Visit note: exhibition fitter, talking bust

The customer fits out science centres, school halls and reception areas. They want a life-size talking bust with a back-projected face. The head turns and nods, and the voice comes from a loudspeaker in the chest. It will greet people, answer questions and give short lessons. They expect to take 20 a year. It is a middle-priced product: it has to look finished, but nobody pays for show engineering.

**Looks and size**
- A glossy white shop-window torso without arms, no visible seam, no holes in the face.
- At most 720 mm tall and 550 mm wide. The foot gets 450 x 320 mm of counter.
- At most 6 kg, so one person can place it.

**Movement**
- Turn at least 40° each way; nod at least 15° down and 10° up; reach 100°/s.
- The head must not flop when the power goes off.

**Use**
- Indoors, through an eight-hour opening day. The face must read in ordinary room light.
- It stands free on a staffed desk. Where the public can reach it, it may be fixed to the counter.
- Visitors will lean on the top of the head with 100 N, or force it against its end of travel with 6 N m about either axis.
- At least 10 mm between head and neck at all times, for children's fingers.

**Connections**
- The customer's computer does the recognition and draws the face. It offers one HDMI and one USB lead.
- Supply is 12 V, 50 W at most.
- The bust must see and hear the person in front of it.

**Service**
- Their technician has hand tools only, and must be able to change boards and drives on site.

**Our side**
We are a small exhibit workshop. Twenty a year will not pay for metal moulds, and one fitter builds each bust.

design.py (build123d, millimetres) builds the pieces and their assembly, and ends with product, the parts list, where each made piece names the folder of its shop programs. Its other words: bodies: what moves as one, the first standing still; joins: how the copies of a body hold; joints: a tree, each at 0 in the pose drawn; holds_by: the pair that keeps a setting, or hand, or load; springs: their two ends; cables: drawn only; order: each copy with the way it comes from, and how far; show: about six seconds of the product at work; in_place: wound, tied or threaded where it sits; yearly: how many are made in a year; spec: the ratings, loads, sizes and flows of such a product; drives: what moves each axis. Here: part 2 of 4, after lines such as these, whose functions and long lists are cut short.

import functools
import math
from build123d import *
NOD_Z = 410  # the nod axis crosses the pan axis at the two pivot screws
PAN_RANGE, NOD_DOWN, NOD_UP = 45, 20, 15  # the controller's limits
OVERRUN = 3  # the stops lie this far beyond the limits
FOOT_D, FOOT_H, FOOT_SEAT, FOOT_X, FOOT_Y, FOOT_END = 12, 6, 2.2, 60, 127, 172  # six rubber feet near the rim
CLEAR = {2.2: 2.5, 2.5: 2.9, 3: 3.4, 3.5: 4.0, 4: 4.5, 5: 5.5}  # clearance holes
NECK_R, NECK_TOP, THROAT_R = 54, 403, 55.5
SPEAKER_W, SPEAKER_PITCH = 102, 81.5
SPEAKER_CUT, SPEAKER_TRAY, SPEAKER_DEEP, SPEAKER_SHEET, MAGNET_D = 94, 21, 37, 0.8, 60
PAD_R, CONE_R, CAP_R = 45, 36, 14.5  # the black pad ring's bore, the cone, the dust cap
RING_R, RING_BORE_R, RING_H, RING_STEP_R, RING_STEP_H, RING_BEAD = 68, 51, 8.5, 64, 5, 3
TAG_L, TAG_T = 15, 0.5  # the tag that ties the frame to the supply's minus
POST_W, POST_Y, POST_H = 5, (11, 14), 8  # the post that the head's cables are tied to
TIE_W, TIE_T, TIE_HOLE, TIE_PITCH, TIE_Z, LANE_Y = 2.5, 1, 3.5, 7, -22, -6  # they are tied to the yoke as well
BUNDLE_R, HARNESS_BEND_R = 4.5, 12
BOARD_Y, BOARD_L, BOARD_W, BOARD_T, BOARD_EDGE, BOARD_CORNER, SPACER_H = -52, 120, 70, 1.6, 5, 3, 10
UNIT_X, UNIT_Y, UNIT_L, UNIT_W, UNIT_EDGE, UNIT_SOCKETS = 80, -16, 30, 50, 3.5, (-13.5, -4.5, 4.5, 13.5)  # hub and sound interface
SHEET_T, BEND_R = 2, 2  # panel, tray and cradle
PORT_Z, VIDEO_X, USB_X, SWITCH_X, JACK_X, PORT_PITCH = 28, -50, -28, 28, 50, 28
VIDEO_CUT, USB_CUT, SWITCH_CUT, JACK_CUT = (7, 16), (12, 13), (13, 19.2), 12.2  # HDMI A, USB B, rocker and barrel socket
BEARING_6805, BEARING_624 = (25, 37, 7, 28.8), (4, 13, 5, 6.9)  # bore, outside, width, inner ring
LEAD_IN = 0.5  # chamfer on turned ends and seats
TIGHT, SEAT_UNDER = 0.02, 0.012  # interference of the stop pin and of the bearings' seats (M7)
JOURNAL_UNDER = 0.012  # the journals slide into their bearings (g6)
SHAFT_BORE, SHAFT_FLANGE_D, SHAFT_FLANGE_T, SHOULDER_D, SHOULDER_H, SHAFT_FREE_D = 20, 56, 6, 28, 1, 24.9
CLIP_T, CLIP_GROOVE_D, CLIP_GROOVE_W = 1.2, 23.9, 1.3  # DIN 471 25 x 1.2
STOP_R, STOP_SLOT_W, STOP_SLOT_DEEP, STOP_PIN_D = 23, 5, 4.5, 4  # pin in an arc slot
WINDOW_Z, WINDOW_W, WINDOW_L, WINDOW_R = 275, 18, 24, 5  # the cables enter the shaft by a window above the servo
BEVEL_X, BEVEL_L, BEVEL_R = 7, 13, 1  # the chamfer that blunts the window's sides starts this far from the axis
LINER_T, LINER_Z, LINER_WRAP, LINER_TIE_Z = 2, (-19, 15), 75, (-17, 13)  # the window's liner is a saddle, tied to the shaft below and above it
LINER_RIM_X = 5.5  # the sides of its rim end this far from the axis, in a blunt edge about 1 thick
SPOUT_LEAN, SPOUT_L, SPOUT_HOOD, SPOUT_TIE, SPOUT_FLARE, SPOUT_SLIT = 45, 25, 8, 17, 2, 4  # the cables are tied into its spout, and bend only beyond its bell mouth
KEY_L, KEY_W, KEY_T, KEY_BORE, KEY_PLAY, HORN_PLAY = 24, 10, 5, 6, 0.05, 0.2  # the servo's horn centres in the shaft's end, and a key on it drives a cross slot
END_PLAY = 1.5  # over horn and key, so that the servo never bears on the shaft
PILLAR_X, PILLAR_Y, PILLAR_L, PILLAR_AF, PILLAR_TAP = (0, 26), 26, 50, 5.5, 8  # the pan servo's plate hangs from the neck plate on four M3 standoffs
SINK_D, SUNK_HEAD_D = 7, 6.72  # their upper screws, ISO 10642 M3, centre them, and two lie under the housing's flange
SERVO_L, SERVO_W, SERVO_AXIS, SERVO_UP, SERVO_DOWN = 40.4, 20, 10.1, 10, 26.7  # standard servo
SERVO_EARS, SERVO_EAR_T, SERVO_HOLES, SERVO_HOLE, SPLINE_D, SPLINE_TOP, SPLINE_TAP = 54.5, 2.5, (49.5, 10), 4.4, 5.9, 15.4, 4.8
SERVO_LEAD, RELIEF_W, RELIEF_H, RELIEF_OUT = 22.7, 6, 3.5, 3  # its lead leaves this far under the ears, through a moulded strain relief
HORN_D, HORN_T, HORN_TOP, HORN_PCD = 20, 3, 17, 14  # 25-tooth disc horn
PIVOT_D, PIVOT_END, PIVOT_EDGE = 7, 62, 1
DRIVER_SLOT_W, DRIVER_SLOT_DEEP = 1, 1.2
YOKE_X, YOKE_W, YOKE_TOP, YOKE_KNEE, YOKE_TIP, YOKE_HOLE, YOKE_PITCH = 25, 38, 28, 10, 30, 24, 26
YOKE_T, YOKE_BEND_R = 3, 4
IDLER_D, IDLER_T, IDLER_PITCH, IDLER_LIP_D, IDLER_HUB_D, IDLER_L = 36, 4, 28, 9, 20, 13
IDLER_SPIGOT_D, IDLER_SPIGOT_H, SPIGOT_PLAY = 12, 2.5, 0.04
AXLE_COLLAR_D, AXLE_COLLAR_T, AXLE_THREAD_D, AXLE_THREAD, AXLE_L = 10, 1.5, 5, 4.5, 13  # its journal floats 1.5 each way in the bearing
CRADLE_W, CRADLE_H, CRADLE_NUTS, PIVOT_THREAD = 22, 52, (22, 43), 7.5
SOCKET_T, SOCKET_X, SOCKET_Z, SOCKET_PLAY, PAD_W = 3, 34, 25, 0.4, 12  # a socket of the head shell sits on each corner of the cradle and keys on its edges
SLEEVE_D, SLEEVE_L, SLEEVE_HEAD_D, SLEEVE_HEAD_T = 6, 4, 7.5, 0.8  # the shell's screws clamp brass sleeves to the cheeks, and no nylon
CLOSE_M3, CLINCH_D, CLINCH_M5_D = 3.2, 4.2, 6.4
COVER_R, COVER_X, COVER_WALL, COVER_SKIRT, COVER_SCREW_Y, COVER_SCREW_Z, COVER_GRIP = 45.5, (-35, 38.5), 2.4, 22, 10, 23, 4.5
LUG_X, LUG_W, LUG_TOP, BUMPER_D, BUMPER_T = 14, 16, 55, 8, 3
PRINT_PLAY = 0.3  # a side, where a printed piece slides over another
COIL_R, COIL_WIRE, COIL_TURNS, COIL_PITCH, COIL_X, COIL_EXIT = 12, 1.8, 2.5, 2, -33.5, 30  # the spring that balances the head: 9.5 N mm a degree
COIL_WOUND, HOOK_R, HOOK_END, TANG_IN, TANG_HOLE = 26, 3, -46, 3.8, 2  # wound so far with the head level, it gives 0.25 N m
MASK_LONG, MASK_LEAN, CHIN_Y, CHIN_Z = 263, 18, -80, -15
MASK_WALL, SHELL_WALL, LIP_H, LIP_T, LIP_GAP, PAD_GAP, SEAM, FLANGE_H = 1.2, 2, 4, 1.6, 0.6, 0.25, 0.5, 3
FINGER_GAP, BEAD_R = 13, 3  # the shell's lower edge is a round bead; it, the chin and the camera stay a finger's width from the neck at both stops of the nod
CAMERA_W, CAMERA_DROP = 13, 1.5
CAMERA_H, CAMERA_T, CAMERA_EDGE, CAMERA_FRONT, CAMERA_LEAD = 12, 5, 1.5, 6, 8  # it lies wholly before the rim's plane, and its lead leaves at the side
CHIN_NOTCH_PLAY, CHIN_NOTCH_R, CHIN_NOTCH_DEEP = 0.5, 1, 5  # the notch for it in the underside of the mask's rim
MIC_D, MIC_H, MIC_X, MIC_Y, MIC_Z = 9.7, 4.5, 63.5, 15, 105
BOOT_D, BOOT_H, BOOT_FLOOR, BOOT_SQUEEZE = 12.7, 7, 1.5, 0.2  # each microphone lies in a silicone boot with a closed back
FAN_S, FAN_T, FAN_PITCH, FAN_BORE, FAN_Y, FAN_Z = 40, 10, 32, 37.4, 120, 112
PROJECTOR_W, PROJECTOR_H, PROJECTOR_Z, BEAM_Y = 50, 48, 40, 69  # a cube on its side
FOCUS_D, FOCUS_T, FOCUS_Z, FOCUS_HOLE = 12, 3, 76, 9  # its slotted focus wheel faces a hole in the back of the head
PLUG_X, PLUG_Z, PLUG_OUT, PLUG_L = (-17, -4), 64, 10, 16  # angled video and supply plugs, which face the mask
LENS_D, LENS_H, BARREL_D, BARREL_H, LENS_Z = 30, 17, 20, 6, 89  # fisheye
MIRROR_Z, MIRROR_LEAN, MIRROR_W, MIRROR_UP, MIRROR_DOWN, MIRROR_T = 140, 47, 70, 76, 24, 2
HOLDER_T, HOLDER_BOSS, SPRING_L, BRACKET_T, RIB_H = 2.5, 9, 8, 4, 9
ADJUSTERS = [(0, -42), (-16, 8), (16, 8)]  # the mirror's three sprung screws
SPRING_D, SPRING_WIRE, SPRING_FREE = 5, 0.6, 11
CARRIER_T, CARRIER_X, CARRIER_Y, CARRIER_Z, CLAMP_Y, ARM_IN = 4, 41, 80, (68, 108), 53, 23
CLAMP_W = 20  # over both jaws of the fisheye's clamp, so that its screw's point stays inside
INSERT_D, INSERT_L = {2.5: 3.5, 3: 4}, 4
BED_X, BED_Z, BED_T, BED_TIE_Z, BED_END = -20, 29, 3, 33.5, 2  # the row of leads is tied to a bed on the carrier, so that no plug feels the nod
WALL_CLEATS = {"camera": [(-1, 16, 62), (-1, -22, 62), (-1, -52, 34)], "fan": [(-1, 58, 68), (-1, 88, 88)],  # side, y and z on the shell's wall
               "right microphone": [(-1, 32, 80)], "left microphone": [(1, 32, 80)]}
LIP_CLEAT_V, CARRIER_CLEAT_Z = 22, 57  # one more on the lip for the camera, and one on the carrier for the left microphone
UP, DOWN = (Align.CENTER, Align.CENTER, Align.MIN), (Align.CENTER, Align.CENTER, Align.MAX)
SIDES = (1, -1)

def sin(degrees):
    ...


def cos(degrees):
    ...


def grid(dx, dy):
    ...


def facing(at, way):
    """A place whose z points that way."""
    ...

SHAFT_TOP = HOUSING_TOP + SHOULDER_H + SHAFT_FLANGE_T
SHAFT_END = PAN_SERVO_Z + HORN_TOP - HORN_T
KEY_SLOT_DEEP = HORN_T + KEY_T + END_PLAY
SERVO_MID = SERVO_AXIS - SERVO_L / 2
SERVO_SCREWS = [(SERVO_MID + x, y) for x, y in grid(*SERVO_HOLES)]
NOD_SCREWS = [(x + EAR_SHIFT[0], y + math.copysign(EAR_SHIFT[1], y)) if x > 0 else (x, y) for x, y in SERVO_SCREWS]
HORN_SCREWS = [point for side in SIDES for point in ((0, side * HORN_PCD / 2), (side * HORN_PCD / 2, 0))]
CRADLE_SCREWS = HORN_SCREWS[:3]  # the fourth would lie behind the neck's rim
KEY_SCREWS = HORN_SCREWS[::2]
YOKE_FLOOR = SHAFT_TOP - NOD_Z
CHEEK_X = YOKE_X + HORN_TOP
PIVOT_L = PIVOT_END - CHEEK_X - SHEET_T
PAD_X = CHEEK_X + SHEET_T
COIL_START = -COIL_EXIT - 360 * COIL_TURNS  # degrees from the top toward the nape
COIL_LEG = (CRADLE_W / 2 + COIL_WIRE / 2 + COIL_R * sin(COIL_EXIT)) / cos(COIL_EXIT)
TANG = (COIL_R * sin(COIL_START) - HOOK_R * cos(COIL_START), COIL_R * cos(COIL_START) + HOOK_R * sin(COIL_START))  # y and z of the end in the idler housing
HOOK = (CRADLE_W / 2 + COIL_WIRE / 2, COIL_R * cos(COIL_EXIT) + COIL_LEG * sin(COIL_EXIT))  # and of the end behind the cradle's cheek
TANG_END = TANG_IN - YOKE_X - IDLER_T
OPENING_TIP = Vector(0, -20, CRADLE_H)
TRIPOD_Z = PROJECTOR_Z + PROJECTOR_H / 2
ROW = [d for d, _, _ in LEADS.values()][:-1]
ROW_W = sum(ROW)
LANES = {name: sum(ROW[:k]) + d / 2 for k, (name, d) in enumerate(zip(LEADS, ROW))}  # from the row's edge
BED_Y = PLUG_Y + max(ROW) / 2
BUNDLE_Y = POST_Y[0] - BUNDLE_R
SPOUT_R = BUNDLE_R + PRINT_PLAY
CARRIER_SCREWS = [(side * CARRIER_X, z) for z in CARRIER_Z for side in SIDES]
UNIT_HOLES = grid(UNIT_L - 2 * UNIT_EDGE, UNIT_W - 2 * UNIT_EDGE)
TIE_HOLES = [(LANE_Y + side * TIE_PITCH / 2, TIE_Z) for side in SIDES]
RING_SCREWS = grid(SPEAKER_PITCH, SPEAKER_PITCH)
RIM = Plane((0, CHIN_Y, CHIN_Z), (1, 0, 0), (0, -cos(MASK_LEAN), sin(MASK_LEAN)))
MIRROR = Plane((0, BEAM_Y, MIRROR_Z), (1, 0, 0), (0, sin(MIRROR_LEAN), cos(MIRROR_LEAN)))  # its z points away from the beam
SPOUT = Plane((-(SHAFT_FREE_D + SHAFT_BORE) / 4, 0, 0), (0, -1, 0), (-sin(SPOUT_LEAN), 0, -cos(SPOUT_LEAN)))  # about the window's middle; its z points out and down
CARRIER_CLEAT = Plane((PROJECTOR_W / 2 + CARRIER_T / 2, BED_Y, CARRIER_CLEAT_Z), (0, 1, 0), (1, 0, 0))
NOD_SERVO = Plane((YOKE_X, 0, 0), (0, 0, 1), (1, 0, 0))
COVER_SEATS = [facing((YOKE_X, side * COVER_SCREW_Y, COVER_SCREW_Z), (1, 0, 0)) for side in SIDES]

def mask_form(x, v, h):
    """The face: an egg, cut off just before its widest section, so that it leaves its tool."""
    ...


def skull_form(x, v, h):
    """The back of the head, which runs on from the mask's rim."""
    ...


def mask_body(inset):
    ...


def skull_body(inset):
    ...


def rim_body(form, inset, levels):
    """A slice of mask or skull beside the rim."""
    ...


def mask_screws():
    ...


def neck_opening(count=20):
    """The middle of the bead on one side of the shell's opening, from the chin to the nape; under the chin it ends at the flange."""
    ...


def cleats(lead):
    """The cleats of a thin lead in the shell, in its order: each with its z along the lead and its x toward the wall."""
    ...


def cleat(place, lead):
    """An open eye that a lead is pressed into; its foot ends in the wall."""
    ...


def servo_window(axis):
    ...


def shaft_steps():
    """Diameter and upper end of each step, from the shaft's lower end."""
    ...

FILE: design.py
def make_pan_shaft():  # hollow for the head's cables; its flange carries the yoke
    long, start = SHAFT_TOP - SHAFT_END, 0
    with BuildPart() as shaft:
        for d, end in shaft_steps():
            with Locations((0, 0, start)):
                Cylinder(d / 2, end - start, align=UP)
            start = end
        Cylinder(SHAFT_BORE / 2, long, align=UP, mode=Mode.SUBTRACT)
        Cylinder((HORN_D + HORN_PLAY) / 2, HORN_T + END_PLAY, align=UP, mode=Mode.SUBTRACT)
        chamfer(shaft.edges().group_by(Axis.Z)[0] + shaft.edges().group_by(Axis.Z)[-1], LEAD_IN)
        with BuildSketch(Plane.XZ):  # cross slot for the key, with its lead-in
            half = (KEY_W + KEY_PLAY) / 2
            right = [(half + LEAD_IN, 0), (half, LEAD_IN), (half, KEY_SLOT_DEEP)]
            Polygon(*right, *[(-x, z) for x, z in reversed(right)], align=None)
        extrude(amount=SHAFT_BORE, both=True, mode=Mode.SUBTRACT)
        with BuildSketch(Plane.YZ):  # window for the cables
            with Locations((0, WINDOW_Z - SHAFT_END)):
                RectangleRounded(WINDOW_W, WINDOW_L, WINDOW_R)
        extrude(amount=-SHAFT_BORE, mode=Mode.SUBTRACT)
        with BuildSketch(Plane.YZ.offset(-BEVEL_X)):  # chamfer, where its sides run out of the tube
            with Locations((0, WINDOW_Z - SHAFT_END)):
                RectangleRounded(WINDOW_W, BEVEL_L, BEVEL_R)
        extrude(amount=SHAFT_FREE_D / 2 - BEVEL_X, dir=(-1, 0, 0), taper=-45, mode=Mode.SUBTRACT)
        with Locations((0, 0, long)):
            with Locations(*grid(YOKE_PITCH, YOKE_PITCH)):
                Cylinder(1.5, SHAFT_FLANGE_T, align=DOWN, mode=Mode.SUBTRACT)  # M3
            with Locations((0, STOP_R)):
                Cylinder((STOP_PIN_D - TIGHT) / 2, SHAFT_FLANGE_T, align=DOWN, mode=Mode.SUBTRACT)
    return shaft.part


def make_window_liner():  # it covers the window's edges and turns with the shaft; the cables are laid in by its slit once their plugs are through
    r, outer, bell = SHAFT_FREE_D / 2, SPOUT_R + LINER_T, SPOUT_L - 3 * SPOUT_FLARE
    with BuildPart() as rim:  # it lines the window through the tube's wall
        with BuildSketch(Plane.YZ.offset(-LINER_RIM_X)):
            RectangleRounded(WINDOW_W - 2 * PRINT_PLAY, WINDOW_L - 2 * PRINT_PLAY, WINDOW_R - PRINT_PLAY)
        extrude(amount=-SHAFT_FREE_D)
        Cylinder(r + LINER_T / 2, 2 * WINDOW_L, mode=Mode.INTERSECT)
        Cylinder(SHAFT_BORE / 2 - LEAD_IN, 2 * WINDOW_L, mode=Mode.SUBTRACT)
    with BuildPart() as liner:
        with BuildSketch(Plane.XY.offset(LINER_Z[0])):  # saddle
            Circle(r + LINER_T)
            x, y = -2 * r * cos(LINER_WRAP), 2 * r * sin(LINER_WRAP)
            Polygon((0, 0), (x, y), (-2 * r, y), (-2 * r, -y), (x, -y), align=None, mode=Mode.INTERSECT)
        extrude(amount=LINER_Z[1] - LINER_Z[0])
        with Locations(SPOUT):  # spout, with a collar that keeps its tie on
            with Locations((0, 0, -SPOUT_R)):
                Cylinder(outer, SPOUT_R + bell, align=UP)
            with Locations((0, 0, bell)):
                Cone(outer, outer + SPOUT_FLARE, SPOUT_L - bell, align=UP)
        Cylinder(r, 4 * SPOUT_L, mode=Mode.SUBTRACT)
        add(rim.part)
        with BuildSketch(Plane(SPOUT.origin, SPOUT.x_dir, -SPOUT.y_dir)):  # bore and bell mouth
            with BuildLine():
                wall = Polyline((SPOUT_R + SPOUT_FLARE, SPOUT_L), (0, SPOUT_L), (0, -r), (SPOUT_R, -r), (SPOUT_R, bell))
                TangentArc(wall @ 1, wall @ 0, tangent=(0, 1))
            make_face()
        revolve(axis=Axis(SPOUT.origin, SPOUT.z_dir), mode=Mode.SUBTRACT)
        with Locations(SPOUT.offset(SPOUT_HOOD)):  # beyond its hood the spout is a trough, so that the tie bears on the cables
            Box(2 * SPOUT_L, SPOUT_L, SPOUT_L, align=(Align.CENTER, Align.MIN, Align.MIN), mode=Mode.SUBTRACT)
        with Locations(SPOUT):
            Box(SPOUT_SLIT, SPOUT_L, 2 * SPOUT_L, align=(Align.CENTER, Align.MIN, Align.CENTER), mode=Mode.SUBTRACT)
    return liner.part


def make_drive_key():  # it is screwed across the pan servo's horn, and passes torque to the shaft but no side load
    with BuildPart() as key:
        Box(KEY_W, KEY_L, KEY_T, align=UP)
        Cylinder(KEY_BORE / 2, KEY_T, align=UP, mode=Mode.SUBTRACT)  # over the horn's screw
        with Locations(*KEY_SCREWS):
            Cylinder(CLOSE_M3 / 2, KEY_T, align=UP, mode=Mode.SUBTRACT)
    return key.part


# ---------------------------------------------------------------- made pieces: nod joint

def channel(half, low, high, t, r):
    """The section of a U, open at high, bent from sheet t thick at the radius r."""
    way = math.copysign(t, high - low)
    with BuildSketch() as bent:
        Polygon((-half, high), (-half, low), (half, low), (half, high), (half - t, high), (half - t, low + way), (t - half, low + way), (t - half, high), align=None)
        fillet([v for v in bent.vertices() if abs(v.Y - low - way) < 0.01], r)
        fillet([v for v in bent.vertices() if abs(v.Y - low) < 0.01], r + t)
    return Plane.XZ * bent.sketch


def make_yoke():  # it holds the nod servo in one arm and the idler on the other
    bent, window = channel(YOKE_X, YOKE_FLOOR, YOKE_TOP, YOKE_T, YOKE_BEND_R), NOD_SERVO * servo_window("nod")
    with BuildPart() as yoke:
        extrude(bent, amount=YOKE_W / 2, both=True)
        with BuildSketch(Plane.YZ):  # the servo's arm tapers to pass under the dome
            Polygon((YOKE_W / 2, YOKE_KNEE), (YOKE_W / 2, YOKE_TOP), (YOKE_TIP / 2, YOKE_TOP), align=None)
            mirror(about=Plane.YZ)
        extrude(amount=YOKE_X, mode=Mode.SUBTRACT)
        with Locations((-YOKE_X, 0, YOKE_KNEE)):  # the idler's arm is short, and so clears the brake's punch
            Box(YOKE_X, YOKE_W, YOKE_TOP, align=UP, mode=Mode.SUBTRACT)
        with Locations((0, 0, YOKE_FLOOR)):
            Cylinder(YOKE_HOLE / 2, YOKE_T, align=UP, mode=Mode.SUBTRACT)
            with Locations(*grid(YOKE_PITCH, YOKE_PITCH)):
                Cylinder(CLEAR[3] / 2, YOKE_T, align=UP, mode=Mode.SUBTRACT)
        extrude(window, amount=YOKE_T, both=True, mode=Mode.SUBTRACT)
        with Locations(NOD_SERVO):
            with Locations(*NOD_SCREWS):
                Cylinder(1.5, YOKE_T, align=DOWN, mode=Mode.SUBTRACT)  # M3
        with Locations(facing((-YOKE_X, 0, 0), (1, 0, 0))):
            Cylinder(IDLER_SPIGOT_D / 2, YOKE_T, align=UP, mode=Mode.SUBTRACT)  # reamed after bending
        with Locations(*[facing((-YOKE_X, y, z), (1, 0, 0)) for y, z in TIE_HOLES]):
            Cylinder(TIE_HOLE / 2, YOKE_T, align=UP, mode=Mode.SUBTRACT)
        with Locations(*[facing((-YOKE_X, side * IDLER_PITCH / 2, 0), (1, 0, 0)) for side in SIDES],
                       *[facing((YOKE_X, side * COVER_SCREW_Y, COVER_SCREW_Z), (-1, 0, 0)) for side in SIDES]):
            Cylinder(1.5, YOKE_T, align=UP, mode=Mode.SUBTRACT)  # M3
    return yoke.part


def make_idler_housing():  # the bearing opposite the nod servo; its spigot centres it in the yoke, and its hub guides the balance spring
    seat, width = BEARING_624[1] - SEAT_UNDER, BEARING_624[2]
    with BuildPart() as housing:
        Cylinder(IDLER_D / 2, IDLER_T, align=DOWN)
        Cylinder(IDLER_HUB_D / 2, IDLER_L, align=DOWN)
        Cylinder((IDLER_SPIGOT_D - SPIGOT_PLAY) / 2, IDLER_SPIGOT_H, align=UP)
        chamfer(housing.edges().group_by(Axis.Z)[-1], LEAD_IN)
        Cylinder(IDLER_LIP_D / 2, 2 * IDLER_L, mode=Mode.SUBTRACT)
        with Locations((0, 0, -IDLER_L)):
            Cylinder(seat / 2, width, align=UP, mode=Mode.SUBTRACT)
        chamfer(housing.edges().group_by(Axis.Z)[0], LEAD_IN)
        with Locations(*[(0, side * IDLER_PITCH / 2) for side in SIDES]):
            Cylinder(CLEAR[3] / 2, IDLER_T, align=DOWN, mode=Mode.SUBTRACT)
        with Locations((TANG[1], -TANG[0])):
            Cylinder(TANG_HOLE / 2, IDLER_T, align=DOWN, mode=Mode.SUBTRACT)
    return housing.part


def make_idler_axle():  # the white pivot end on the right: it screws into the cradle's cheek, and its journal slides in the idler bearing
    with BuildPart() as axle:
        Cylinder(PIVOT_D / 2, PIVOT_L, align=UP)
        fillet(axle.edges().group_by(Axis.Z)[-1], PIVOT_EDGE)
        Cylinder(AXLE_COLLAR_D / 2, AXLE_COLLAR_T, align=UP)
        Cylinder(AXLE_THREAD_D / 2, AXLE_THREAD, align=DOWN)  # M5
        Cylinder((BEARING_624[0] - JOURNAL_UNDER) / 2, AXLE_L, align=DOWN)
        chamfer(axle.edges().group_by(Axis.Z)[0], LEAD_IN)
        with Locations((0, 0, PIVOT_L)):
            Box(PIVOT_D, DRIVER_SLOT_W, DRIVER_SLOT_DEEP, align=DOWN, mode=Mode.SUBTRACT)
    return axle.part


def make_balance_spring():  # a torsion spring on the nod axis, which winds up as the head leans back; its tang sits in the idler housing, its hook behind the cradle's cheek
    outward, last = Vector(-1, 0, 0), COIL_X - COIL_TURNS * COIL_PITCH
    start = Vector(COIL_X, COIL_R * sin(COIL_START), COIL_R * cos(COIL_START))
    end = Vector(last, -COIL_R * sin(COIL_EXIT), COIL_R * cos(COIL_EXIT))
    knee = end + Vector(0, cos(COIL_EXIT), sin(COIL_EXIT)) * (COIL_LEG - HOOK_R)
    coil = Plane((COIL_X, 0, 0), (0, start.Y, start.Z), outward) * Edge.make_helix(COIL_PITCH, COIL_TURNS * COIL_PITCH, COIL_R)
    with BuildPart() as spring:
        with BuildLine() as wire:
            tang = Line((TANG_END, *TANG), (COIL_X + HOOK_R, *TANG))
            Spline(tang @ 1, start, tangents=(outward, coil % 0))
            add(coil)
            leg = Spline(end, knee, tangents=(coil % 1, knee - end))
            bend = TangentArc(knee, (last - HOOK_R, *HOOK), tangent=leg % 1)
            Line(bend @ 1, (HOOK_END, *HOOK))
        with BuildSketch(Plane((TANG_END, *TANG), z_dir=outward)):
            Circle(COIL_WIRE / 2)
        sweep(path=wire.wire())
    return spring.part


def make_cradle():  # it carries the head; only the horn locates it along the nod axis
    bent = channel(CHEEK_X + SHEET_T, CRADLE_H, -CRADLE_W / 2, SHEET_T, BEND_R)
    with BuildPart() as cradle:
        extrude(bent, amount=CRADLE_W / 2, both=True)
        with BuildSketch(Plane.YZ):
            Rectangle(CRADLE_W, CRADLE_W, align=(Align.CENTER, Align.MAX))
            Circle(CRADLE_W / 2, mode=Mode.SUBTRACT)
            Circle(CLOSE_M3 / 2)  # the pivot screw
            with Locations(*[(0, z) for z in CRADLE_NUTS]):
                Circle(CLINCH_D / 2)  # M3 self-clinching nuts
        extrude(amount=CHEEK_X + SHEET_T, both=True, mode=Mode.SUBTRACT)
        with Locations(*[facing((CHEEK_X, y, z), (1, 0, 0)) for z, y in CRADLE_SCREWS]):
            Cylinder(CLOSE_M3 / 2, SHEET_T, align=UP, mode=Mode.SUBTRACT)
        with Locations(facing((-CHEEK_X, 0, 0), (-1, 0, 0))):
            Cylinder(CLINCH_M5_D / 2, SHEET_T, align=UP, mode=Mode.SUBTRACT)  # the axle's M5 self-clinching nut
    return cradle.part


def make_pivot_screw():  # the white pivot end on the left; it screws cradle and horn to the servo
    with BuildPart() as screw:
        Cylinder(PIVOT_D / 2, PIVOT_L, align=UP)
        fillet(screw.edges().group_by(Axis.Z)[-1], PIVOT_EDGE)
        Cylinder(1.5, PIVOT_THREAD, align=DOWN)  # M3
        chamfer(screw.edges().group_by(Axis.Z)[0], LEAD_IN)
        with Locations((0, 0, PIVOT_L)):
            Box(PIVOT_D, DRIVER_SLOT_W, DRIVER_SLOT_DEEP, align=DOWN, mode=Mode.SUBTRACT)
    return screw.part


def make_neck_cover():  # the ball that closes the neck under the head; two screws and a saddle hold it against the push on the two lugs that stop the nod
    def ball(inset):
        with BuildPart(mode=Mode.PRIVATE) as body:
            with BuildSketch(Plane.XZ):
                Circle(COVER_R - inset)
                Rectangle(COVER_R, COVER_R, align=Align.MIN, mode=Mode.INTERSECT)
                Rectangle(COVER_R - inset, COVER_SKIRT, align=(Align.MIN, Align.MAX))
            revolve(axis=Axis.Z)
            with Locations((sum(COVER_X) / 2, 0)):
                Box(COVER_X[1] - COVER_X[0] - 2 * inset, 3 * COVER_R, 3 * COVER_R, mode=Mode.INTERSECT)
        return body.part

    outside, inside = ball(0), ball(COVER_WALL)
    with BuildPart() as cover:
        add(outside)
        for swing, side in ((NOD_DOWN + OVERRUN, -1), (-NOD_UP - OVERRUN, 1)):
            face = CRADLE_W / 2 + BUMPER_T
            with BuildSketch(Plane.YZ.offset(LUG_X).rotated((swing, 0, 0))):
                Polygon(*[(side * y, z) for y, z in ((face, 30), (face + 16, 25), (face + 5, LUG_TOP), (face, LUG_TOP))][::side], align=None)
            extrude(amount=LUG_W / 2, both=True)
        add(inside, mode=Mode.SUBTRACT)
        for seat in COVER_SEATS:
            with Locations(seat):
                Cone(3.7, 4.7, 1, align=UP)
                with Locations((0, 0, 1)):
                    Cylinder(4.7, COVER_X[1] - YOKE_X - 1.2, align=UP)
                Cylinder(CLEAR[3] / 2, COVER_R, align=UP, mode=Mode.SUBTRACT)
                with Locations((0, 0, COVER_GRIP)):
                    Cylinder(3.1, COVER_R, align=UP, mode=Mode.SUBTRACT)
        with BuildSketch(Plane.YZ.offset(COVER_X[0] + 1)):  # a flared saddle, free to slide along the idler housing's rim
            r = IDLER_D / 2 + PRINT_PLAY
            Circle(r + COVER_WALL)
            Rectangle(2 * (r + COVER_WALL), 8, align=(Align.CENTER, Align.MAX))
            Circle(r, mode=Mode.SUBTRACT)
            Polygon((r, 0), (-r, 0), (-r, -4), (-r - 1.2, -8), (-2 * r, -8), (0, -3 * r), (2 * r, -8), (r + 1.2, -8), (r, -4), align=None, mode=Mode.SUBTRACT)
        extrude(amount=-COVER_X[0] - YOKE_X - 2)
        for side, eye in ((1, 7), (-1, COIL_R + 2.5)):  # it drops over the servo's spline and the balance spring
            with BuildSketch(Plane.YZ):
                Circle(eye)
                Rectangle(2 * eye, COVER_SKIRT, align=(Align.CENTER, Align.MAX))
            extrude(amount=side * COVER_R, mode=Mode.SUBTRACT)
        with BuildSketch(Plane.YZ.offset(-21.5)):  # window for the head's cables
            Polygon((0, 0), (60, 5), (60, 60), (8, 60), align=None)
        extrude(amount=19.5, mode=Mode.SUBTRACT)
    return cover.part


# ---------------------------------------------------------------- made pieces: head

def make_mask():  # the face, which the projector lights from behind
    outside, inside = mask_body(0), mask_body(MASK_WALL)
    with BuildPart() as mask:
        add(outside)
        add(inside, mode=Mode.SUBTRACT)
        with Locations((0, MASK_LONG / 2, SEAM)):
            Box(MASK_LONG, 2 * MASK_LONG, 2 * SEAM, align=DOWN, mode=Mode.SUBTRACT)
        with Locations(*mask_screws()):
            Cylinder(CLEAR[2.5] / 2, 8, mode=Mode.SUBTRACT)
        with BuildSketch(Plane.XZ):  # notch for the camera, under the chin
            RectangleRounded(CAMERA_W + 2 * CHIN_NOTCH_PLAY, 2 * (CAMERA_FRONT + CHIN_NOTCH_PLAY), CHIN_NOTCH_R)
        extrude(amount=-CHIN_NOTCH_DEEP, mode=Mode.SUBTRACT)
    return mask.part


def make_head_shell():  # the back of the head, with a lip for the mask
    outside, middle, inside = (skull_body(inset) for inset in (0, SHELL_WALL / 2, SHELL_WALL))
    lip_out, lip_in = MASK_WALL + LIP_GAP, MASK_WALL + LIP_GAP + LIP_T
    flange = rim_body(skull_form, SHELL_WALL / 2, (-FLANGE_H, 0)) - rim_body(skull_form, lip_in + 0.4, (-FLANGE_H - 1, 1))
    lip = rim_body(mask_form, lip_out, (0, LIP_H / 2, LIP_H)) - rim_body(mask_form, lip_in, (-1, LIP_H / 2, LIP_H + 1))
    behind_mask = rim_body(mask_form, lip_out + LIP_T / 2, (0, CAMERA_FRONT, 2 * CAMERA_FRONT))
    eyes = [cleat(place, lead) for lead in WALL_CLEATS for place in cleats(lead)]
    cheeks = [facing((side * PAD_X, 0, z), (side, 0, 0)) for side in SIDES for z in CRADLE_NUTS]
    mics = [facing((side * MIC_X, MIC_Y, MIC_Z), (side, 0, 0)) for side in SIDES]
    posts = [facing((x, CARRIER_Y + CARRIER_T, z), (0, 1, 0)) for x, z in CARRIER_SCREWS]
    fan = Plane((0, FAN_Y, FAN_Z), (1, 0, 0), (0, 1, 0))
    rim_screws = [RIM.location * place * Pos(0, 0, -MASK_WALL - PAD_GAP) for place in mask_screws()]
    edge = neck_opening() + [Vector(-p.X, p.Y, p.Z) for p in neck_opening()[-2:0:-1]]
    with BuildPart() as bead:
        with BuildLine() as line:
            middle_line = Spline(*edge[3:-2])
        with BuildSketch(Plane(middle_line @ 0, z_dir=middle_line % 0)):
            Circle(BEAD_R)
        sweep(path=line.wire())
    with BuildPart() as bosses:
        for side in SIDES:  # a pad against each cheek of the cradle
            with BuildSketch(Plane.YZ.offset(side * PAD_X)):
                with Locations((0, sum(CRADLE_NUTS) / 2)):
                    SlotCenterToCenter(CRADLE_NUTS[1] - CRADLE_NUTS[0], PAD_W, rotation=90)
            extrude(amount=30 * side)
        with BuildSketch(Plane.XZ):  # their lead-ins
            Polygon(*[(x, CRADLE_NUTS[0] - z) for x, z in ((PAD_X + 2, 7), (PAD_X, 4), (-PAD_X, 4), (-PAD_X - 2, 7))], align=None)
        extrude(amount=CRADLE_W, both=True, mode=Mode.SUBTRACT)
        with Locations(*mics):
            Cylinder(BOOT_D / 2 + 2, 15, align=UP)
        with Locations(*posts):
            Cylinder(4.5, 45, align=UP)
        with BuildSketch(fan):
            RectangleRounded(FAN_S + 2, FAN_S + 2, 4)
        extrude(amount=25)
        add(middle, mode=Mode.INTERSECT)
    with BuildPart() as sockets:  # each has a roof that sits on the cradle's bridge, and two flanks astride its cheek
        half, top = (CRADLE_W + SOCKET_PLAY) / 2, CRADLE_H + SOCKET_T
        with BuildSketch(Plane.XZ):
            Polygon((PAD_X + SOCKET_T, SOCKET_Z), (PAD_X + SOCKET_T, top), (SOCKET_X, top), (SOCKET_X, CRADLE_H - SHEET_T), (CHEEK_X - 1, CRADLE_NUTS[1]), (CHEEK_X - 1, SOCKET_Z), align=None)
            mirror(about=Plane.YZ)
        extrude(amount=half + SOCKET_T, both=True)
        with BuildSketch(Plane.YZ):  # the cradle's room, with its lead-in
            rear = [(half + 1.5, SOCKET_Z), (half, SOCKET_Z + 3), (half, CRADLE_H)]
            Polygon(*rear, *[(-y, z) for y, z in reversed(rear)], align=None)
        extrude(amount=PAD_X, both=True, mode=Mode.SUBTRACT)
    with BuildPart() as chin:  # the frame that the camera is bonded into; a push from behind goes into its front wall
        with Locations(RIM.location * Pos(0, 0, CAMERA_FRONT + SHELL_WALL)):
            Box(CAMERA_W + 9, CAMERA_H - CAMERA_DROP + 2.5, CAMERA_T + SHELL_WALL, align=(Align.CENTER, Align.MIN, Align.MAX))
        add(behind_mask, mode=Mode.INTERSECT)
    with BuildPart() as shell:
        add(outside)
        add(inside, mode=Mode.SUBTRACT)
        for z in (CRADLE_H / 2, -CRADLE_H):  # the opening for the neck: a cone through the middle of the bead
            with BuildSketch(Plane.XY.offset(z)):
                with BuildLine():
                    Spline(*[tuple(OPENING_TIP + (p - OPENING_TIP) * ((z - CRADLE_H) / (p.Z - CRADLE_H)))[:2] for p in edge], periodic=True)
                make_face()
        loft(mode=Mode.SUBTRACT)
        add([bosses.part, flange, lip])
        with Locations(Rot(-NOD_DOWN - OVERRUN, 0, 0) * Pos(0, 0, NECK_TOP - NOD_Z)):  # the flange gives way to a finger between chin and throat
            Cylinder(THROAT_R + FINGER_GAP, NECK_R, align=DOWN, mode=Mode.SUBTRACT)
        add(bead.part)
        add([sockets.part, chin.part, *eyes])
        with Locations(*rim_screws):
            Cylinder(4, 6, align=DOWN)
        with Locations(RIM.location * Pos(0, CAMERA_H - CAMERA_DROP + PRINT_PLAY, CAMERA_FRONT)):
            Box(CAMERA_W + 2 * PRINT_PLAY, 2 * CAMERA_H, 2 * CAMERA_T, align=(Align.CENTER, Align.MAX, Align.MAX), mode=Mode.SUBTRACT)
        with Locations(RIM.location * Pos(0, CAMERA_LEAD, CAMERA_FRONT - 1)):  # notch for its lead
            Box(CAMERA_W / 2 + 5, 3, CAMERA_T, align=(Align.MAX, Align.CENTER, Align.MAX), mode=Mode.SUBTRACT)
        with Locations(*cheeks):
            Cylinder(SLEEVE_D / 2, SLEEVE_L, align=UP, mode=Mode.SUBTRACT)
            with Locations((0, 0, SLEEVE_L - SLEEVE_HEAD_T)):
                Cylinder(SLEEVE_HEAD_D / 2 + PRINT_PLAY, 30, align=UP, mode=Mode.SUBTRACT)
        with Locations(*mics):
            Cylinder((BOOT_D - BOOT_SQUEEZE) / 2, BOOT_H, align=UP, mode=Mode.SUBTRACT)
            Cylinder(1, 15, align=UP, mode=Mode.SUBTRACT)
        with Locations(*posts):
            Cylinder(INSERT_D[3] / 2, INSERT_L + 1.5, align=UP, mode=Mode.SUBTRACT)
        with Locations(*rim_screws):
            Cylinder(INSERT_D[2.5] / 2, 14, mode=Mode.SUBTRACT)
        with BuildSketch(fan):  # grille
            with GridLocations(0, 6, 1, 6):
                Rectangle(FAN_BORE, 3.6)
            Circle(FAN_BORE / 2, mode=Mode.INTERSECT)
        extrude(amount=25, mode=Mode.SUBTRACT)
        with Locations(fan):
            Cylinder(FAN_BORE / 2 + 0.3, 7, align=UP, mode=Mode.SUBTRACT)
            with Locations(*grid(FAN_PITCH, FAN_PITCH)):
                Cylinder(1.15, 7, align=UP, mode=Mode.SUBTRACT)
        with Locations(*[MIRROR.location * Pos(x, y, 25) for x, y in ADJUSTERS]):  # the key reaches the mirror's screws with the mask on
            Cylinder(3.25, 60, align=UP, mode=Mode.SUBTRACT)
        with Locations(facing((0, CARRIER_Y, FOCUS_Z), (0, 1, 0))):  # and a driver the projector's focus wheel
            Cylinder(FOCUS_HOLE / 2, 60, align=UP, mode=Mode.SUBTRACT)
    return shell.part

def make_optics_carrier():  # it holds projector, fisheye and mirror in line, and anchors the head's leads
    half, back, top = PROJECTOR_W / 2, BEAM_Y + PROJECTOR_W / 2, CARRIER_Z[1] + 6
    under, floor, front, far = HOLDER_BOSS + SPRING_L, PROJECTOR_Z - LEAD_IN - BED_T, BEAM_Y - 12, -half - 1 - CARRIER_T
    eye = cleat(CARRIER_CLEAT, "left microphone")
    on_mirror = lambda y, z: tuple(MIRROR.from_local_coords((0, y, z)))[1:]
    with BuildPart() as carrier:
        with BuildSketch(Plane.XZ.offset(-CARRIER_Y)):  # back plate with four ears, astride the projector
            with Locations((0, sum(CARRIER_Z) / 2)):
                RectangleRounded(2 * CARRIER_X + 10, CARRIER_Z[1] - CARRIER_Z[0] + 12, 5)
            with Locations(*CARRIER_SCREWS):
                Circle(CLEAR[3] / 2, mode=Mode.SUBTRACT)
            with Locations((-0.5, LENS_Z)):
                Rectangle(PROJECTOR_W + 1, LENS_Z, align=(Align.CENTER, Align.MAX), mode=Mode.SUBTRACT)
        extrude(amount=-CARRIER_T)
        with BuildSketch(Plane.YZ.offset(half)):  # the wall that the projector is screwed to
            Polygon((front, floor), (BEAM_Y, floor), (BEAM_Y, TRIPOD_Z - 12), (back + 2.5, TRIPOD_Z - 12), (back + 2.5, LENS_Z + 6), (CARRIER_Y, LENS_Z + 6), (front, TRIPOD_Z + 10),
                    (BED_Y + 2, CARRIER_CLEAT_Z + 3), (BED_Y + 2, CARRIER_CLEAT_Z - 3), (front, TRIPOD_Z - 12), align=None)
            with Locations((BEAM_Y, TRIPOD_Z)):
                Circle(3.4, mode=Mode.SUBTRACT)  # 1/4-20 tripod screw
        extrude(amount=CARRIER_T)
        add(eye)
        with BuildSketch(Plane.XY.offset(floor)):  # a floor under the projector, cut back for the rear stop's lug
            Polygon((half, front), (half, BEAM_Y), (far + CARRIER_T, CARRIER_Y + CARRIER_T), (far, CARRIER_Y + CARRIER_T), (far, BED_Y), (BED_END, BED_Y), (BED_END, front), align=None)
        extrude(amount=BED_T)
        with Locations((far, CARRIER_Y + CARRIER_T, floor)):  # its second leg, behind the projector's vents
            Box(CARRIER_T, 10, CARRIER_Z[0] - floor, align=(Align.MIN, Align.MAX, Align.MIN))
        with BuildSketch(Plane.XZ.offset(-BED_Y)):  # the bed, with two slots for its tie
            with Locations((far, BED_Z)):
                Rectangle(BED_END - far, floor - BED_Z, align=Align.MIN)
            with Locations((BED_X - TIE_T, BED_TIE_Z), (BED_X + ROW_W + TIE_T, BED_TIE_Z)):
                Rectangle(2 * TIE_T, TIE_HOLE, mode=Mode.SUBTRACT)
        extrude(amount=-BED_T)
        with Locations((half - 3, back + 1.25, TRIPOD_Z + 6)):  # the lip that sets it upright under the fisheye
            Box(6, 2.5, 36)
        with BuildSketch(Plane.XY.offset(LENS_Z)):  # slit clamp for the fisheye, on a bridge between the arms
            with Locations((0, BEAM_Y)):
                Circle(BARREL_D / 2 + 2.5)
                Polygon((BARREL_D / 2 + 2.5, 0), (ARM_IN, CARRIER_Y - BEAM_Y), (ARM_IN, half - 4), (-ARM_IN, half - 4), (-ARM_IN, CARRIER_Y - BEAM_Y), (-BARREL_D / 2 - 2.5, 0), align=None)
                Rectangle(CLAMP_W, BEAM_Y - CLAMP_Y + 3.5, align=(Align.CENTER, Align.MAX))
                Circle(BARREL_D / 2 + 0.02, mode=Mode.SUBTRACT)
                Rectangle(1.5, BEAM_Y, align=(Align.CENTER, Align.MAX), mode=Mode.SUBTRACT)
        extrude(amount=BARREL_H)
        with Locations(facing((0, CLAMP_Y, LENS_Z + BARREL_H / 2), (1, 0, 0))):
            Cylinder(1.6, CLAMP_W / 2, align=UP, mode=Mode.SUBTRACT)
            Cylinder(1.15, CLAMP_W / 2, align=DOWN, mode=Mode.SUBTRACT)
        with Locations((0, BEAM_Y, LENS_Z + BARREL_H)):
            Box(LENS_D - 6, 2 * LENS_D, top, align=UP, mode=Mode.SUBTRACT)
        with BuildSketch(Plane.YZ.offset(ARM_IN), Plane.YZ.offset(-ARM_IN - CARRIER_T)):  # two arms up to the mirror's bracket
            Polygon((CARRIER_Y + 1, LENS_Z), (back + 2.5, LENS_Z), (FAN_Y - 4, top - 4), (FAN_Y - 4, top + 12), on_mirror(MIRROR_DOWN + 4, under + 14), on_mirror(0, under + BRACKET_T),
                    on_mirror(0, under + 1), on_mirror(MIRROR_DOWN + 6, under + 1), on_mirror(MIRROR_DOWN + 6, 2), (CARRIER_Y + 1, top - 1), align=None)
        extrude(amount=CARRIER_T)
        with BuildSketch(MIRROR.offset(under)) as bracket:
            Polygon((-28, MIRROR_DOWN + 4), (-28, -2), (-6, ADJUSTERS[0][1] - 6), (6, ADJUSTERS[0][1] - 6), (28, -2), (28, MIRROR_DOWN + 4), align=None)
            fillet(bracket.vertices(), 3)
            Polygon((-14, -4), (0, -29), (14, -4), align=None, mode=Mode.SUBTRACT)
            with Locations(*ADJUSTERS):
                Circle(CLEAR[3] / 2, mode=Mode.SUBTRACT)
        extrude(amount=BRACKET_T)
        with BuildSketch(MIRROR.offset(under + 1)):  # the arms run on as ribs to the upper screw
            tip, out = ADJUSTERS[0][1], ARM_IN + CARRIER_T
            Polygon((ARM_IN, MIRROR_DOWN + 7), (ARM_IN, 0), (6, tip + 3), (9.5, tip + 2), (out, -1), (out, MIRROR_DOWN + 7), align=None)
            mirror(about=Plane.YZ)
        extrude(amount=RIB_H + 1, dir=-MIRROR.z_dir)
    return carrier.part


def make_mirror_holder():  # a tray for the mirror, on three sprung screws
    long, mid = MIRROR_UP + MIRROR_DOWN, (MIRROR_DOWN - MIRROR_UP) / 2
    with BuildPart() as holder:
        with BuildSketch(Plane.XY.offset(MIRROR_T - 1.5)):
            with Locations((0, mid)):
                RectangleRounded(MIRROR_W + 4, long + 4, 2)
        extrude(amount=HOLDER_T + 1.5)
        with Locations((0, mid, MIRROR_T)):
            Box(MIRROR_W + 1, long + 1, MIRROR_T, align=DOWN, mode=Mode.SUBTRACT)
        with Locations(*[(x, y, HOLDER_BOSS) for x, y in ADJUSTERS]):
            Cylinder(4.5, HOLDER_BOSS - MIRROR_T - 1, align=DOWN)
            Cylinder(INSERT_D[3] / 2, INSERT_L + 2, align=DOWN, mode=Mode.SUBTRACT)
    return holder.part


def make_mirror_spring():  # it keeps the holder against its screw
    with BuildPart() as spring:
        Cylinder(SPRING_D / 2, SPRING_L, align=UP)
        Cylinder(SPRING_D / 2 - SPRING_WIRE, SPRING_L, align=UP, mode=Mode.SUBTRACT)
    return spring.part


# ---------------------------------------------------------------- bought parts

@functools.cache
def make_screw(standard):
    """A screw by its standard's name; it bears on z = 0 and points down."""
    kind, size = standard.split()
    d, long = map(float, size.lstrip("M").split("x"))
    head, high = {"ISO4762": {3: (5.5, 3), 4: (7, 4), 5: (8.5, 5)}, "ISO7380": {2.5: (4.7, 1.4), 3: (5.7, 1.65), 5: (9.5, 2.75)},
                  "TAPPING": {2.2: (4.2, 1.8), 2.9: (5.5, 2.4), 3.9: (7.4, 3.2)}}.get(kind, {}).get(d, (d, 0))
    r, crown = d / 2, head / 2
    tip = [(0, -long), (0.1, -long), (r, d - long)] if kind in ("WOOD", "TAPPING") else [(0, -long), (0.76 * r, -long), (r, 0.12 * d - long)]
    top = [(r, -r), (d, 0), (0, 0)] if kind == "WOOD" else [(r, r - SUNK_HEAD_D / 2), (SUNK_HEAD_D / 2, 0), (0, 0)] if kind == "ISO10642" else [(r, 0), (crown, 0), (crown, high), (0, high)]
    with BuildPart() as screw:
        with BuildSketch(Plane.XZ) as profile:
            Polygon(*tip, *top, align=None)
            if high:
                fillet(profile.vertices().sort_by_distance((crown, high, 0))[0], high * {"ISO4762": 0.1, "ISO7380": 0.85, "TAPPING": 0.5}[kind])
        revolve(axis=Axis.Z)
        with BuildSketch(Plane.XY.offset(high)):
            if kind in ("WOOD", "TAPPING"):
                Rectangle(d, d / 4)
                Rectangle(d / 4, d)
            else:
                RegularPolygon(d * {"ISO4762": 0.4, "ISO7380": 0.32, "ISO10642": 0.33}[kind], 6, major_radius=False)
        extrude(amount=-0.35 * d, mode=Mode.SUBTRACT)
    return screw.part


def make_sleeve(bore, outside, long, align=UP):
    """Standoffs, washers, inserts and bearing rings."""
    with BuildPart() as sleeve:
        Cylinder(outside / 2, long, align=align)
        Cylinder(bore / 2, long, align=align, mode=Mode.SUBTRACT)
    return sleeve.part


def make_inner_ring(bore, outside, width, ring):
    return make_sleeve(bore, ring, width)


def make_outer_ring(bore, outside, width, ring):
    with BuildPart() as outer:
        Cylinder(outside / 2, width, align=UP)
        chamfer(outer.edges().filter_by(GeomType.CIRCLE), 0.2)
        Cylinder(ring / 2 + 0.05, width, align=UP, mode=Mode.SUBTRACT)
        with Locations((0, 0, 0), (0, 0, width)):  # the shields lie below the rings' faces
            Cylinder((outside - ring + bore) / 2, 0.6, mode=Mode.SUBTRACT)
    return outer.part


def make_foot():
    with BuildPart() as foot:
        Cone(FOOT_D / 2 - 1, FOOT_D / 2, FOOT_H, align=UP)
        fillet(foot.edges().group_by(Axis.Z)[0], 0.8)
        Cylinder(1.65, FOOT_H, align=UP, mode=Mode.SUBTRACT)
        Cylinder(3.4, FOOT_H - FOOT_SEAT, align=UP, mode=Mode.SUBTRACT)
    return foot.part


def make_slot_nut():
    """Its shoulders lie on z = 0 under the slot's lips, and the slot runs along x."""
    with BuildPart() as nut:
        with BuildSketch(Plane.YZ.offset(-4)):
            right = [(2.7, -3.7), (4, -2.4), (4, 0), (2.4, 0), (2.4, 0.8)]
            Polygon(*right, *[(-y, z) for y, z in reversed(right)], align=None)
        extrude(amount=11.5)
        Cylinder(2.5, 10, mode=Mode.SUBTRACT)
    return nut.part


def make_earth_tag():
    with BuildPart() as tag:
        with BuildSketch():
            Circle(5)
            Rectangle(TAG_L, 4, align=(Align.MIN, Align.CENTER))
            Circle(2.65, mode=Mode.SUBTRACT)
            with Locations((TAG_L - 2.5, 0)):
                Circle(1, mode=Mode.SUBTRACT)
        extrude(amount=TAG_T)
    return tag.part


def make_clinch_nut(d, shank, body, high):
    with BuildPart() as nut:
        Cylinder(body / 2, high, align=UP)
        Cylinder(shank / 2, 0.9, align=DOWN)
        Cylinder(d / 2, 4 * high, mode=Mode.SUBTRACT)
    return nut.part


def make_pillar():
    with BuildPart() as pillar:
        Cylinder(0.59 * PILLAR_AF, PILLAR_L, align=UP)
        chamfer(pillar.edges().filter_by(GeomType.CIRCLE), 0.08 * PILLAR_AF)
        with BuildSketch():
            RegularPolygon(PILLAR_AF / 2, 6, major_radius=False, rotation=30)
        extrude(amount=PILLAR_L, mode=Mode.INTERSECT)
        with Locations((0, 0, 0), (0, 0, PILLAR_L - PILLAR_TAP)):
            Cylinder(1.5, PILLAR_TAP, align=UP, mode=Mode.SUBTRACT)  # M3
    return pillar.part


def make_shell_sleeve():
    """Its foot bears on z = 0."""
    with BuildPart() as sleeve:
        Cylinder(SLEEVE_D / 2, SLEEVE_L, align=UP)
        with Locations((0, 0, SLEEVE_L)):
            Cylinder(SLEEVE_HEAD_D / 2, SLEEVE_HEAD_T, align=DOWN)
        Cylinder(CLEAR[3] / 2, SLEEVE_L, align=UP, mode=Mode.SUBTRACT)
    return sleeve.part


def make_stop_pin():
    with BuildPart() as pin:
        Cylinder(STOP_PIN_D / 2, 10, align=UP)
        chamfer(pin.edges().filter_by(GeomType.CIRCLE), 0.4)
    return pin.part


def make_circlip():
    inner = CLIP_GROOVE_D / 2
    with BuildPart() as clip:
        with BuildSketch():
            with Locations((0, 0.6)):
                Circle(inner + 2.4)
            Rectangle(12.2, inner + 4, align=(Align.CENTER, Align.MAX))
            Circle(inner + 4.4, mode=Mode.INTERSECT)
            Circle(inner, mode=Mode.SUBTRACT)
            Rectangle(4.2, 2 * inner, align=(Align.CENTER, Align.MAX), mode=Mode.SUBTRACT)
            with Locations((-4.1, -inner - 1.8), (4.1, -inner - 1.8)):
                Circle(1, mode=Mode.SUBTRACT)
        extrude(amount=CLIP_T)
    return clip.part


def cable_tie(loop, lock):
    """A strap drawn round a loop, with its lock at a place."""
    with BuildPart() as tie:
        with BuildSketch():
            add(loop)
            offset(amount=TIE_T)
            add(loop, mode=Mode.SUBTRACT)
        extrude(amount=TIE_W / 2, both=True)
        with Locations(lock):
            Box(4.7, 4.7, 3.6, align=UP)
    return tie.part


def make_guide_tie():
    back = POST_Y[1] - BUNDLE_Y
    with BuildSketch() as loop:
        Circle(BUNDLE_R)
        x, y = BUNDLE_R * cos(20), BUNDLE_R * sin(20)
        Polygon((x, y), (POST_W / 2, back), (-POST_W / 2, back), (-x, y), align=None)
    return cable_tie(loop.sketch, facing((0, back, 0), (0, 1, 0)))


def shell_tie(core, shell, wrap):
    """A tie round a core, and a shell that wraps it by so many degrees to each side of -y; its lock lies on the core."""
    leaves = wrap + math.degrees(math.acos(core / shell))
    with BuildSketch() as loop:
        with BuildLine():
            outer = CenterArc((0, 0), shell, -90 - wrap, 2 * wrap)
            inner = CenterArc((0, 0), core, leaves - 90, 360 - 2 * leaves)
            Line(outer @ 1, inner @ 0)
            Line(inner @ 1, outer @ 0)
        make_face()
    return cable_tie(loop.sketch, facing((0, core, 0), (0, 1, 0)))


def make_liner_tie():
    return shell_tie(SHAFT_FREE_D / 2, SHAFT_FREE_D / 2 + LINER_T, LINER_WRAP)


def make_spout_tie():
    return shell_tie(BUNDLE_R, SPOUT_R + LINER_T, 90)


def make_yoke_tie():
    edge, hole = YOKE_T - YOKE_X, (TIE_PITCH - TIE_HOLE) / 2 + 0.5
    with BuildSketch() as loop:
        front = [(-YOKE_X, -hole), (edge, -hole), (edge + LANES["projector"], -max(ROW) / 2), (edge + ROW_W, -ROW[-1] / 2)]
        Polygon(*front, *[(x, -y) for x, y in reversed(front)], align=None)
    return cable_tie(loop.sketch, facing((-YOKE_X, 0, 0), (-1, 0, 0)))


def make_head_tie():
    """The row of leads starts at its origin, on the bed's face."""
    with BuildSketch() as loop:
        Polygon((0, BED_T), (0, -ROW[0]), (LANES["right microphone"], -max(ROW)), (LANES["projector"], -max(ROW)), (ROW_W, -ROW[-1]), (ROW_W, BED_T), align=None)
    return cable_tie(loop.sketch, facing((LANES["video"], -max(ROW), 0), (0, -1, 0)))


def make_bumper():
    with BuildPart() as bumper:
        Cone(BUMPER_D / 2 - 0.65, BUMPER_D / 2, BUMPER_T, align=DOWN)
    return bumper.part


def make_servo_case():
    """The ears' underside lies on z = 0, and the output turns about z."""
    with BuildPart() as case:
        with BuildSketch(Plane.XY.offset(-SERVO_DOWN)):
            with Locations((SERVO_MID, 0)):
                RectangleRounded(SERVO_L, SERVO_W, 1)
        extrude(amount=SERVO_DOWN + SERVO_UP)
        with BuildSketch():
            with Locations((SERVO_MID, 0)):
                RectangleRounded(SERVO_EARS, SERVO_W, 1.6)
            with Locations(*SERVO_SCREWS):
                Circle(SERVO_HOLE / 2, mode=Mode.SUBTRACT)
        extrude(amount=SERVO_EAR_T)
        with BuildSketch(Plane.XY.offset(SERVO_UP)):  # collar and gear cover
            Circle(6.5)
            with Locations((-8, 0)):
                Circle(5)
        extrude(amount=1.6)
        with BuildSketch(Plane.XY.offset(-SERVO_LEAD)):  # the lead's strain relief
            with Locations((SERVO_AXIS, 0)):
                RectangleRounded(2 * RELIEF_OUT, RELIEF_W, 1)
        extrude(amount=RELIEF_H / 2, both=True)
        with Locations((0, 0, SERVO_UP - 0.4)):
            Cylinder(SPLINE_D / 2 + 0.05, 2, align=UP, mode=Mode.SUBTRACT)
    return case.part


def make_servo_output():
    with BuildPart() as output:
        with Locations((0, 0, SPLINE_TOP)):
            Cylinder(SPLINE_D / 2, SPLINE_TOP - SERVO_UP + 0.35, align=DOWN)
            with PolarLocations(SPLINE_D / 2, 25):
                Box(0.6, 0.3, 3.3, align=DOWN, mode=Mode.SUBTRACT)
            Cylinder(1.5, SPLINE_TAP, align=DOWN, mode=Mode.SUBTRACT)
    return output.part


def make_servo_horn():
    with BuildPart() as horn:
        with Locations((0, 0, HORN_TOP)):
            Cylinder(HORN_D / 2, HORN_T, align=DOWN)
            Cylinder(4.5, 4.9, align=DOWN)
            Cylinder(1.6, HORN_T, align=DOWN, mode=Mode.SUBTRACT)
            with Locations(*HORN_SCREWS):
                Cylinder(1.5, HORN_T, align=DOWN, mode=Mode.SUBTRACT)
        with Locations((0, 0, SPLINE_TOP)):
            Cylinder(SPLINE_D / 2, 4, align=DOWN, mode=Mode.SUBTRACT)
            with PolarLocations(SPLINE_D / 2, 25):
                Box(0.56, 0.28, 3.25, align=DOWN)
    return horn.part


def make_speaker_frame():
    """The flange's back lies on z = 0, and the sound goes to +z."""
    rim, floor = SPEAKER_CUT / 2 - 2, MAGNET_D / 2 + 3
    with BuildPart() as frame:
        with BuildSketch(Plane.XZ):
            Polygon((0, -SPEAKER_TRAY), (floor, -SPEAKER_TRAY), (rim + 0.9, 0), (rim + 0.9, SPEAKER_SHEET), (rim, SPEAKER_SHEET), (floor - 0.9, SPEAKER_SHEET - SPEAKER_TRAY), (0, SPEAKER_SHEET - SPEAKER_TRAY), align=None)
        revolve(axis=Axis.Z)
        with PolarLocations((rim + floor) / 2, 4):
            with Locations((0, 0, -SPEAKER_TRAY / 2)):
                Box(16, 36, SPEAKER_TRAY / 2, mode=Mode.SUBTRACT)
        with BuildSketch():
            Circle(SPEAKER_W / 2)
            with PolarLocations(0, 2, 45, 180):
                SlotCenterToCenter(SPEAKER_PITCH / sin(45) - 8, 18)
            Circle(rim, mode=Mode.SUBTRACT)
            with Locations(*RING_SCREWS):
                Circle(2.25, mode=Mode.SUBTRACT)
        extrude(amount=SPEAKER_SHEET)
        with Locations((0, 0, -SPEAKER_TRAY), (0, 0, 3 - SPEAKER_DEEP)):  # pole plates
            Cylinder(MAGNET_D / 2 - 1, 3, align=DOWN)
        with Locations((0, 0, -SPEAKER_TRAY)):
            Cylinder(14, SPEAKER_DEEP - SPEAKER_TRAY, align=DOWN)
            with Locations((-3, -floor), (3, -floor)):  # solder tags
                Box(2.4, 10, 0.6)
    return frame.part


def make_speaker_magnet():
    with BuildPart() as magnet:
        with Locations((0, 0, -SPEAKER_TRAY - 3)):
            Cylinder(MAGNET_D / 2, SPEAKER_DEEP - SPEAKER_TRAY - 6, align=DOWN)
            Cylinder(16, SPEAKER_DEEP, align=DOWN, mode=Mode.SUBTRACT)
    return magnet.part


def make_speaker_cone():
    with BuildPart() as cone:
        with BuildSketch(Plane.XZ):
            with BuildLine():
                for z in (SPEAKER_SHEET, SPEAKER_SHEET + 0.4):
                    Line((PAD_R + 2, z), (PAD_R - 1, z))
                    ThreePointArc((PAD_R - 1, z), ((PAD_R - 1 + CONE_R) / 2, z + 2.8), (CONE_R, z))
                    Polyline((CONE_R, z), (CAP_R, z - 16), (CAP_R - 2, z - 16))
                Line((PAD_R + 2, SPEAKER_SHEET), (PAD_R + 2, SPEAKER_SHEET + 0.4))
                Line((CAP_R - 2, SPEAKER_SHEET - 16), (CAP_R - 2, SPEAKER_SHEET - 15.6))
            make_face()
        revolve(axis=Axis.Z)
    return cone.part


def make_speaker_cap():
    foot = SPEAKER_SHEET - 15.6
    with BuildPart() as cap:
        with BuildSketch(Plane.XZ):
            with BuildLine():
                for r, high in ((CAP_R, 7), (CAP_R - 0.6, 6.5)):
                    TangentArc((0, foot + high), (r, foot), tangent=(1, 0))
                Line((CAP_R, foot), (CAP_R - 0.6, foot))
                Line((0, foot + 7), (0, foot + 6.5))
            make_face()
        revolve(axis=Axis.Z)
    return cap.part


def make_speaker_pad():
    with BuildPart() as pad:
        with Locations((0, 0, SPEAKER_SHEET)):
            Cylinder(RING_BORE_R - 0.3, 4.5, align=UP)
            Cylinder(PAD_R, 4.5, align=UP, mode=Mode.SUBTRACT)
            Cylinder(PAD_R + 2, 0.4, align=UP, mode=Mode.SUBTRACT)
        fillet(pad.edges().group_by(Axis.Z)[-1], 1)
    return pad.part


def make_usb_board(chip):
    """The hub and the sound interface: a chip and four keyed sockets."""
    with BuildPart() as board:
        with BuildSketch():
            RectangleRounded(UNIT_L, UNIT_W, 2)
            with Locations(*UNIT_HOLES):
                Circle(CLOSE_M3 / 2, mode=Mode.SUBTRACT)
        extrude(amount=BOARD_T)
        with Locations((-7, 0, BOARD_T)):
            Box(*chip, 1.5, align=UP)
        with Locations(*[(5, y, BOARD_T) for y in UNIT_SOCKETS]):
            Box(12, 4.5, 6, align=UP)
    return board.part


def make_panel_socket(mouth, deep):
    """A moulded socket with two tapped ears; it lies behind the panel, on z = 0."""
    with BuildPart() as socket:
        with BuildSketch():
            SlotCenterToCenter(PORT_PITCH, 9, rotation=90)
            with Locations((0, PORT_PITCH / 2), (0, -PORT_PITCH / 2)):
                Circle(1.5, mode=Mode.SUBTRACT)
        extrude(amount=-7)
        with BuildSketch():
            RectangleRounded(mouth[0] + 4, mouth[1] + 4, 2)
        extrude(amount=-deep)
        Box(mouth[0] - 0.6, mouth[1] - 0.6, SHEET_T - 0.2, align=UP)
        Box(mouth[0] - 2, mouth[1] - 2, 16, mode=Mode.SUBTRACT)
        with Locations((0, 0, -8)):
            Box(mouth[0] - 6, mouth[1] - 6, 7, align=UP)
    return socket.part


def make_jack():
    with BuildPart() as jack:
        Cylinder(6.9, 2, align=UP)
        Cylinder(6, 14, align=DOWN)
        with Locations((0, 0, 2)):
            Cylinder(3.15, 10, align=DOWN, mode=Mode.SUBTRACT)
        with Locations((0, 0, -8)):
            Cylinder(1.25, 9, align=UP)
        with Locations((0, 0, -14), (0, -4, -14)):
            Box(2.2, 0.4, 4.5, align=DOWN)
    return jack.part


def make_jack_nut():
    with BuildPart() as nut:
        with BuildSketch(Plane.XY.offset(-SHEET_T)):
            RegularPolygon(7, 6, major_radius=False, rotation=30)
            Circle(6, mode=Mode.SUBTRACT)
        extrude(amount=-4.3)
    return nut.part


def make_switch():
    wide, long = SWITCH_CUT
    with BuildPart() as switch:
        with BuildSketch():
            RectangleRounded(15, 21, 1)
        extrude(amount=2)
        Box(wide - 0.3, long - 0.3, 12.5, align=DOWN)
        with BuildSketch(Plane.YZ):  # snap wedges
            Polygon((long / 2 - 0.2, -SHEET_T), (long / 2 + 0.5, -SHEET_T - 0.4), (long / 2 - 0.2, -8), align=None)
            mirror(about=Plane.YZ)
        extrude(amount=2.8, both=True)
        with BuildSketch(Plane.YZ):  # rocker
            Polygon((-8, 2), (8, 2), (7, 5), (0, 2.6), (-8, 2.4), align=None)
        extrude(amount=5.5, both=True)
        with Locations((0, 0, -12.5), (0, 7, -12.5)):
            Box(4.8, 0.8, 7.5, align=DOWN)
    return switch.part


def make_projector():
    """It shines along z. The tripod socket, on +x, is in the face that the picture's long side runs along; the plugs go in on -y, and the focus wheel is on +y."""
    half = PROJECTOR_W / 2
    with BuildPart() as projector:
        Box(PROJECTOR_W, PROJECTOR_W, PROJECTOR_H, align=UP)
        fillet(projector.edges().filter_by(Axis.X), 4)
        with Locations((0, 0, PROJECTOR_H)):
            Cylinder(6, 1.5, align=DOWN, mode=Mode.SUBTRACT)
        with Locations(facing((half, 0, PROJECTOR_H / 2), (1, 0, 0))):
            Cylinder(6.35 / 2, 7, align=DOWN, mode=Mode.SUBTRACT)
        with Locations(*[(x, -half, PLUG_Z - PROJECTOR_Z) for x in PLUG_X]):
            Box(7, 12, 3, mode=Mode.SUBTRACT)
        with Locations(facing((0, half, FOCUS_Z - PROJECTOR_Z), (0, 1, 0))):
            Cylinder(FOCUS_D / 2 + 0.05, FOCUS_T, align=DOWN, mode=Mode.SUBTRACT)
        with Locations(*[(-half, -7, z) for z in range(9, 40, 5)]):  # vents
            Box(3, 24, 2, mode=Mode.SUBTRACT)
    return projector.part


def make_focus_wheel():
    with BuildPart() as wheel:
        Cylinder(FOCUS_D / 2, 2 * FOCUS_T)
        with Locations((0, 0, FOCUS_T)):
            Box(FOCUS_D, DRIVER_SLOT_W, DRIVER_SLOT_DEEP, align=DOWN, mode=Mode.SUBTRACT)
    return wheel.part


def make_plug():
    """Its tongue points along y, and its lead leaves downward."""
    with BuildPart() as plug:
        with Locations((0, -PLUG_OUT / 2, -2)):
            Box(11, PLUG_OUT, PLUG_L)
        fillet(plug.edges().filter_by(Axis.Z), 2)
        Box(7, 5.5, 3 + TIGHT, align=(Align.CENTER, Align.MIN, Align.CENTER))
    return plug.part


def make_tripod_screw():
    with BuildPart() as screw:
        Cylinder(6, 2.5, align=UP)
        Cylinder(6.35 / 2, 9.5, align=DOWN)
        with Locations((0, 0, 2.5)):
            Box(12, 1.6, 1.2, align=DOWN, mode=Mode.SUBTRACT)
    return screw.part


def make_fisheye():
    with BuildPart() as lens:
        with BuildSketch(Plane.XZ):
            with BuildLine():
                Polyline((0, LENS_H), (0, 0), (BARREL_D / 2, 0), (BARREL_D / 2, BARREL_H), (LENS_D / 2, BARREL_H), (LENS_D / 2, LENS_H - 2), (LENS_D / 2 - 2, LENS_H - 2))
                TangentArc((0, LENS_H), (LENS_D / 2 - 2, LENS_H - 2), tangent=(1, 0))
            make_face()
        revolve(axis=Axis.Z)
    return lens.part


def make_mirror():
    with BuildPart() as glass:
        with Locations((0, (MIRROR_DOWN - MIRROR_UP) / 2)):
            Box(MIRROR_W, MIRROR_UP + MIRROR_DOWN, MIRROR_T, align=UP)
    return glass.part


def make_fan_frame():
    """The outlet lies on z = 0."""
    with BuildPart() as frame:
        with BuildSketch():
            RectangleRounded(FAN_S, FAN_S, 3.4)
            Circle(FAN_BORE / 2, mode=Mode.SUBTRACT)
            with Locations(*grid(FAN_PITCH, FAN_PITCH)):
                Circle(1.75, mode=Mode.SUBTRACT)
        extrude(amount=FAN_T)
        Cylinder(10.5, 2, align=UP)
        with PolarLocations(14.5, 3, 90):
            Box(10, 3, 2, align=UP)
    return frame.part
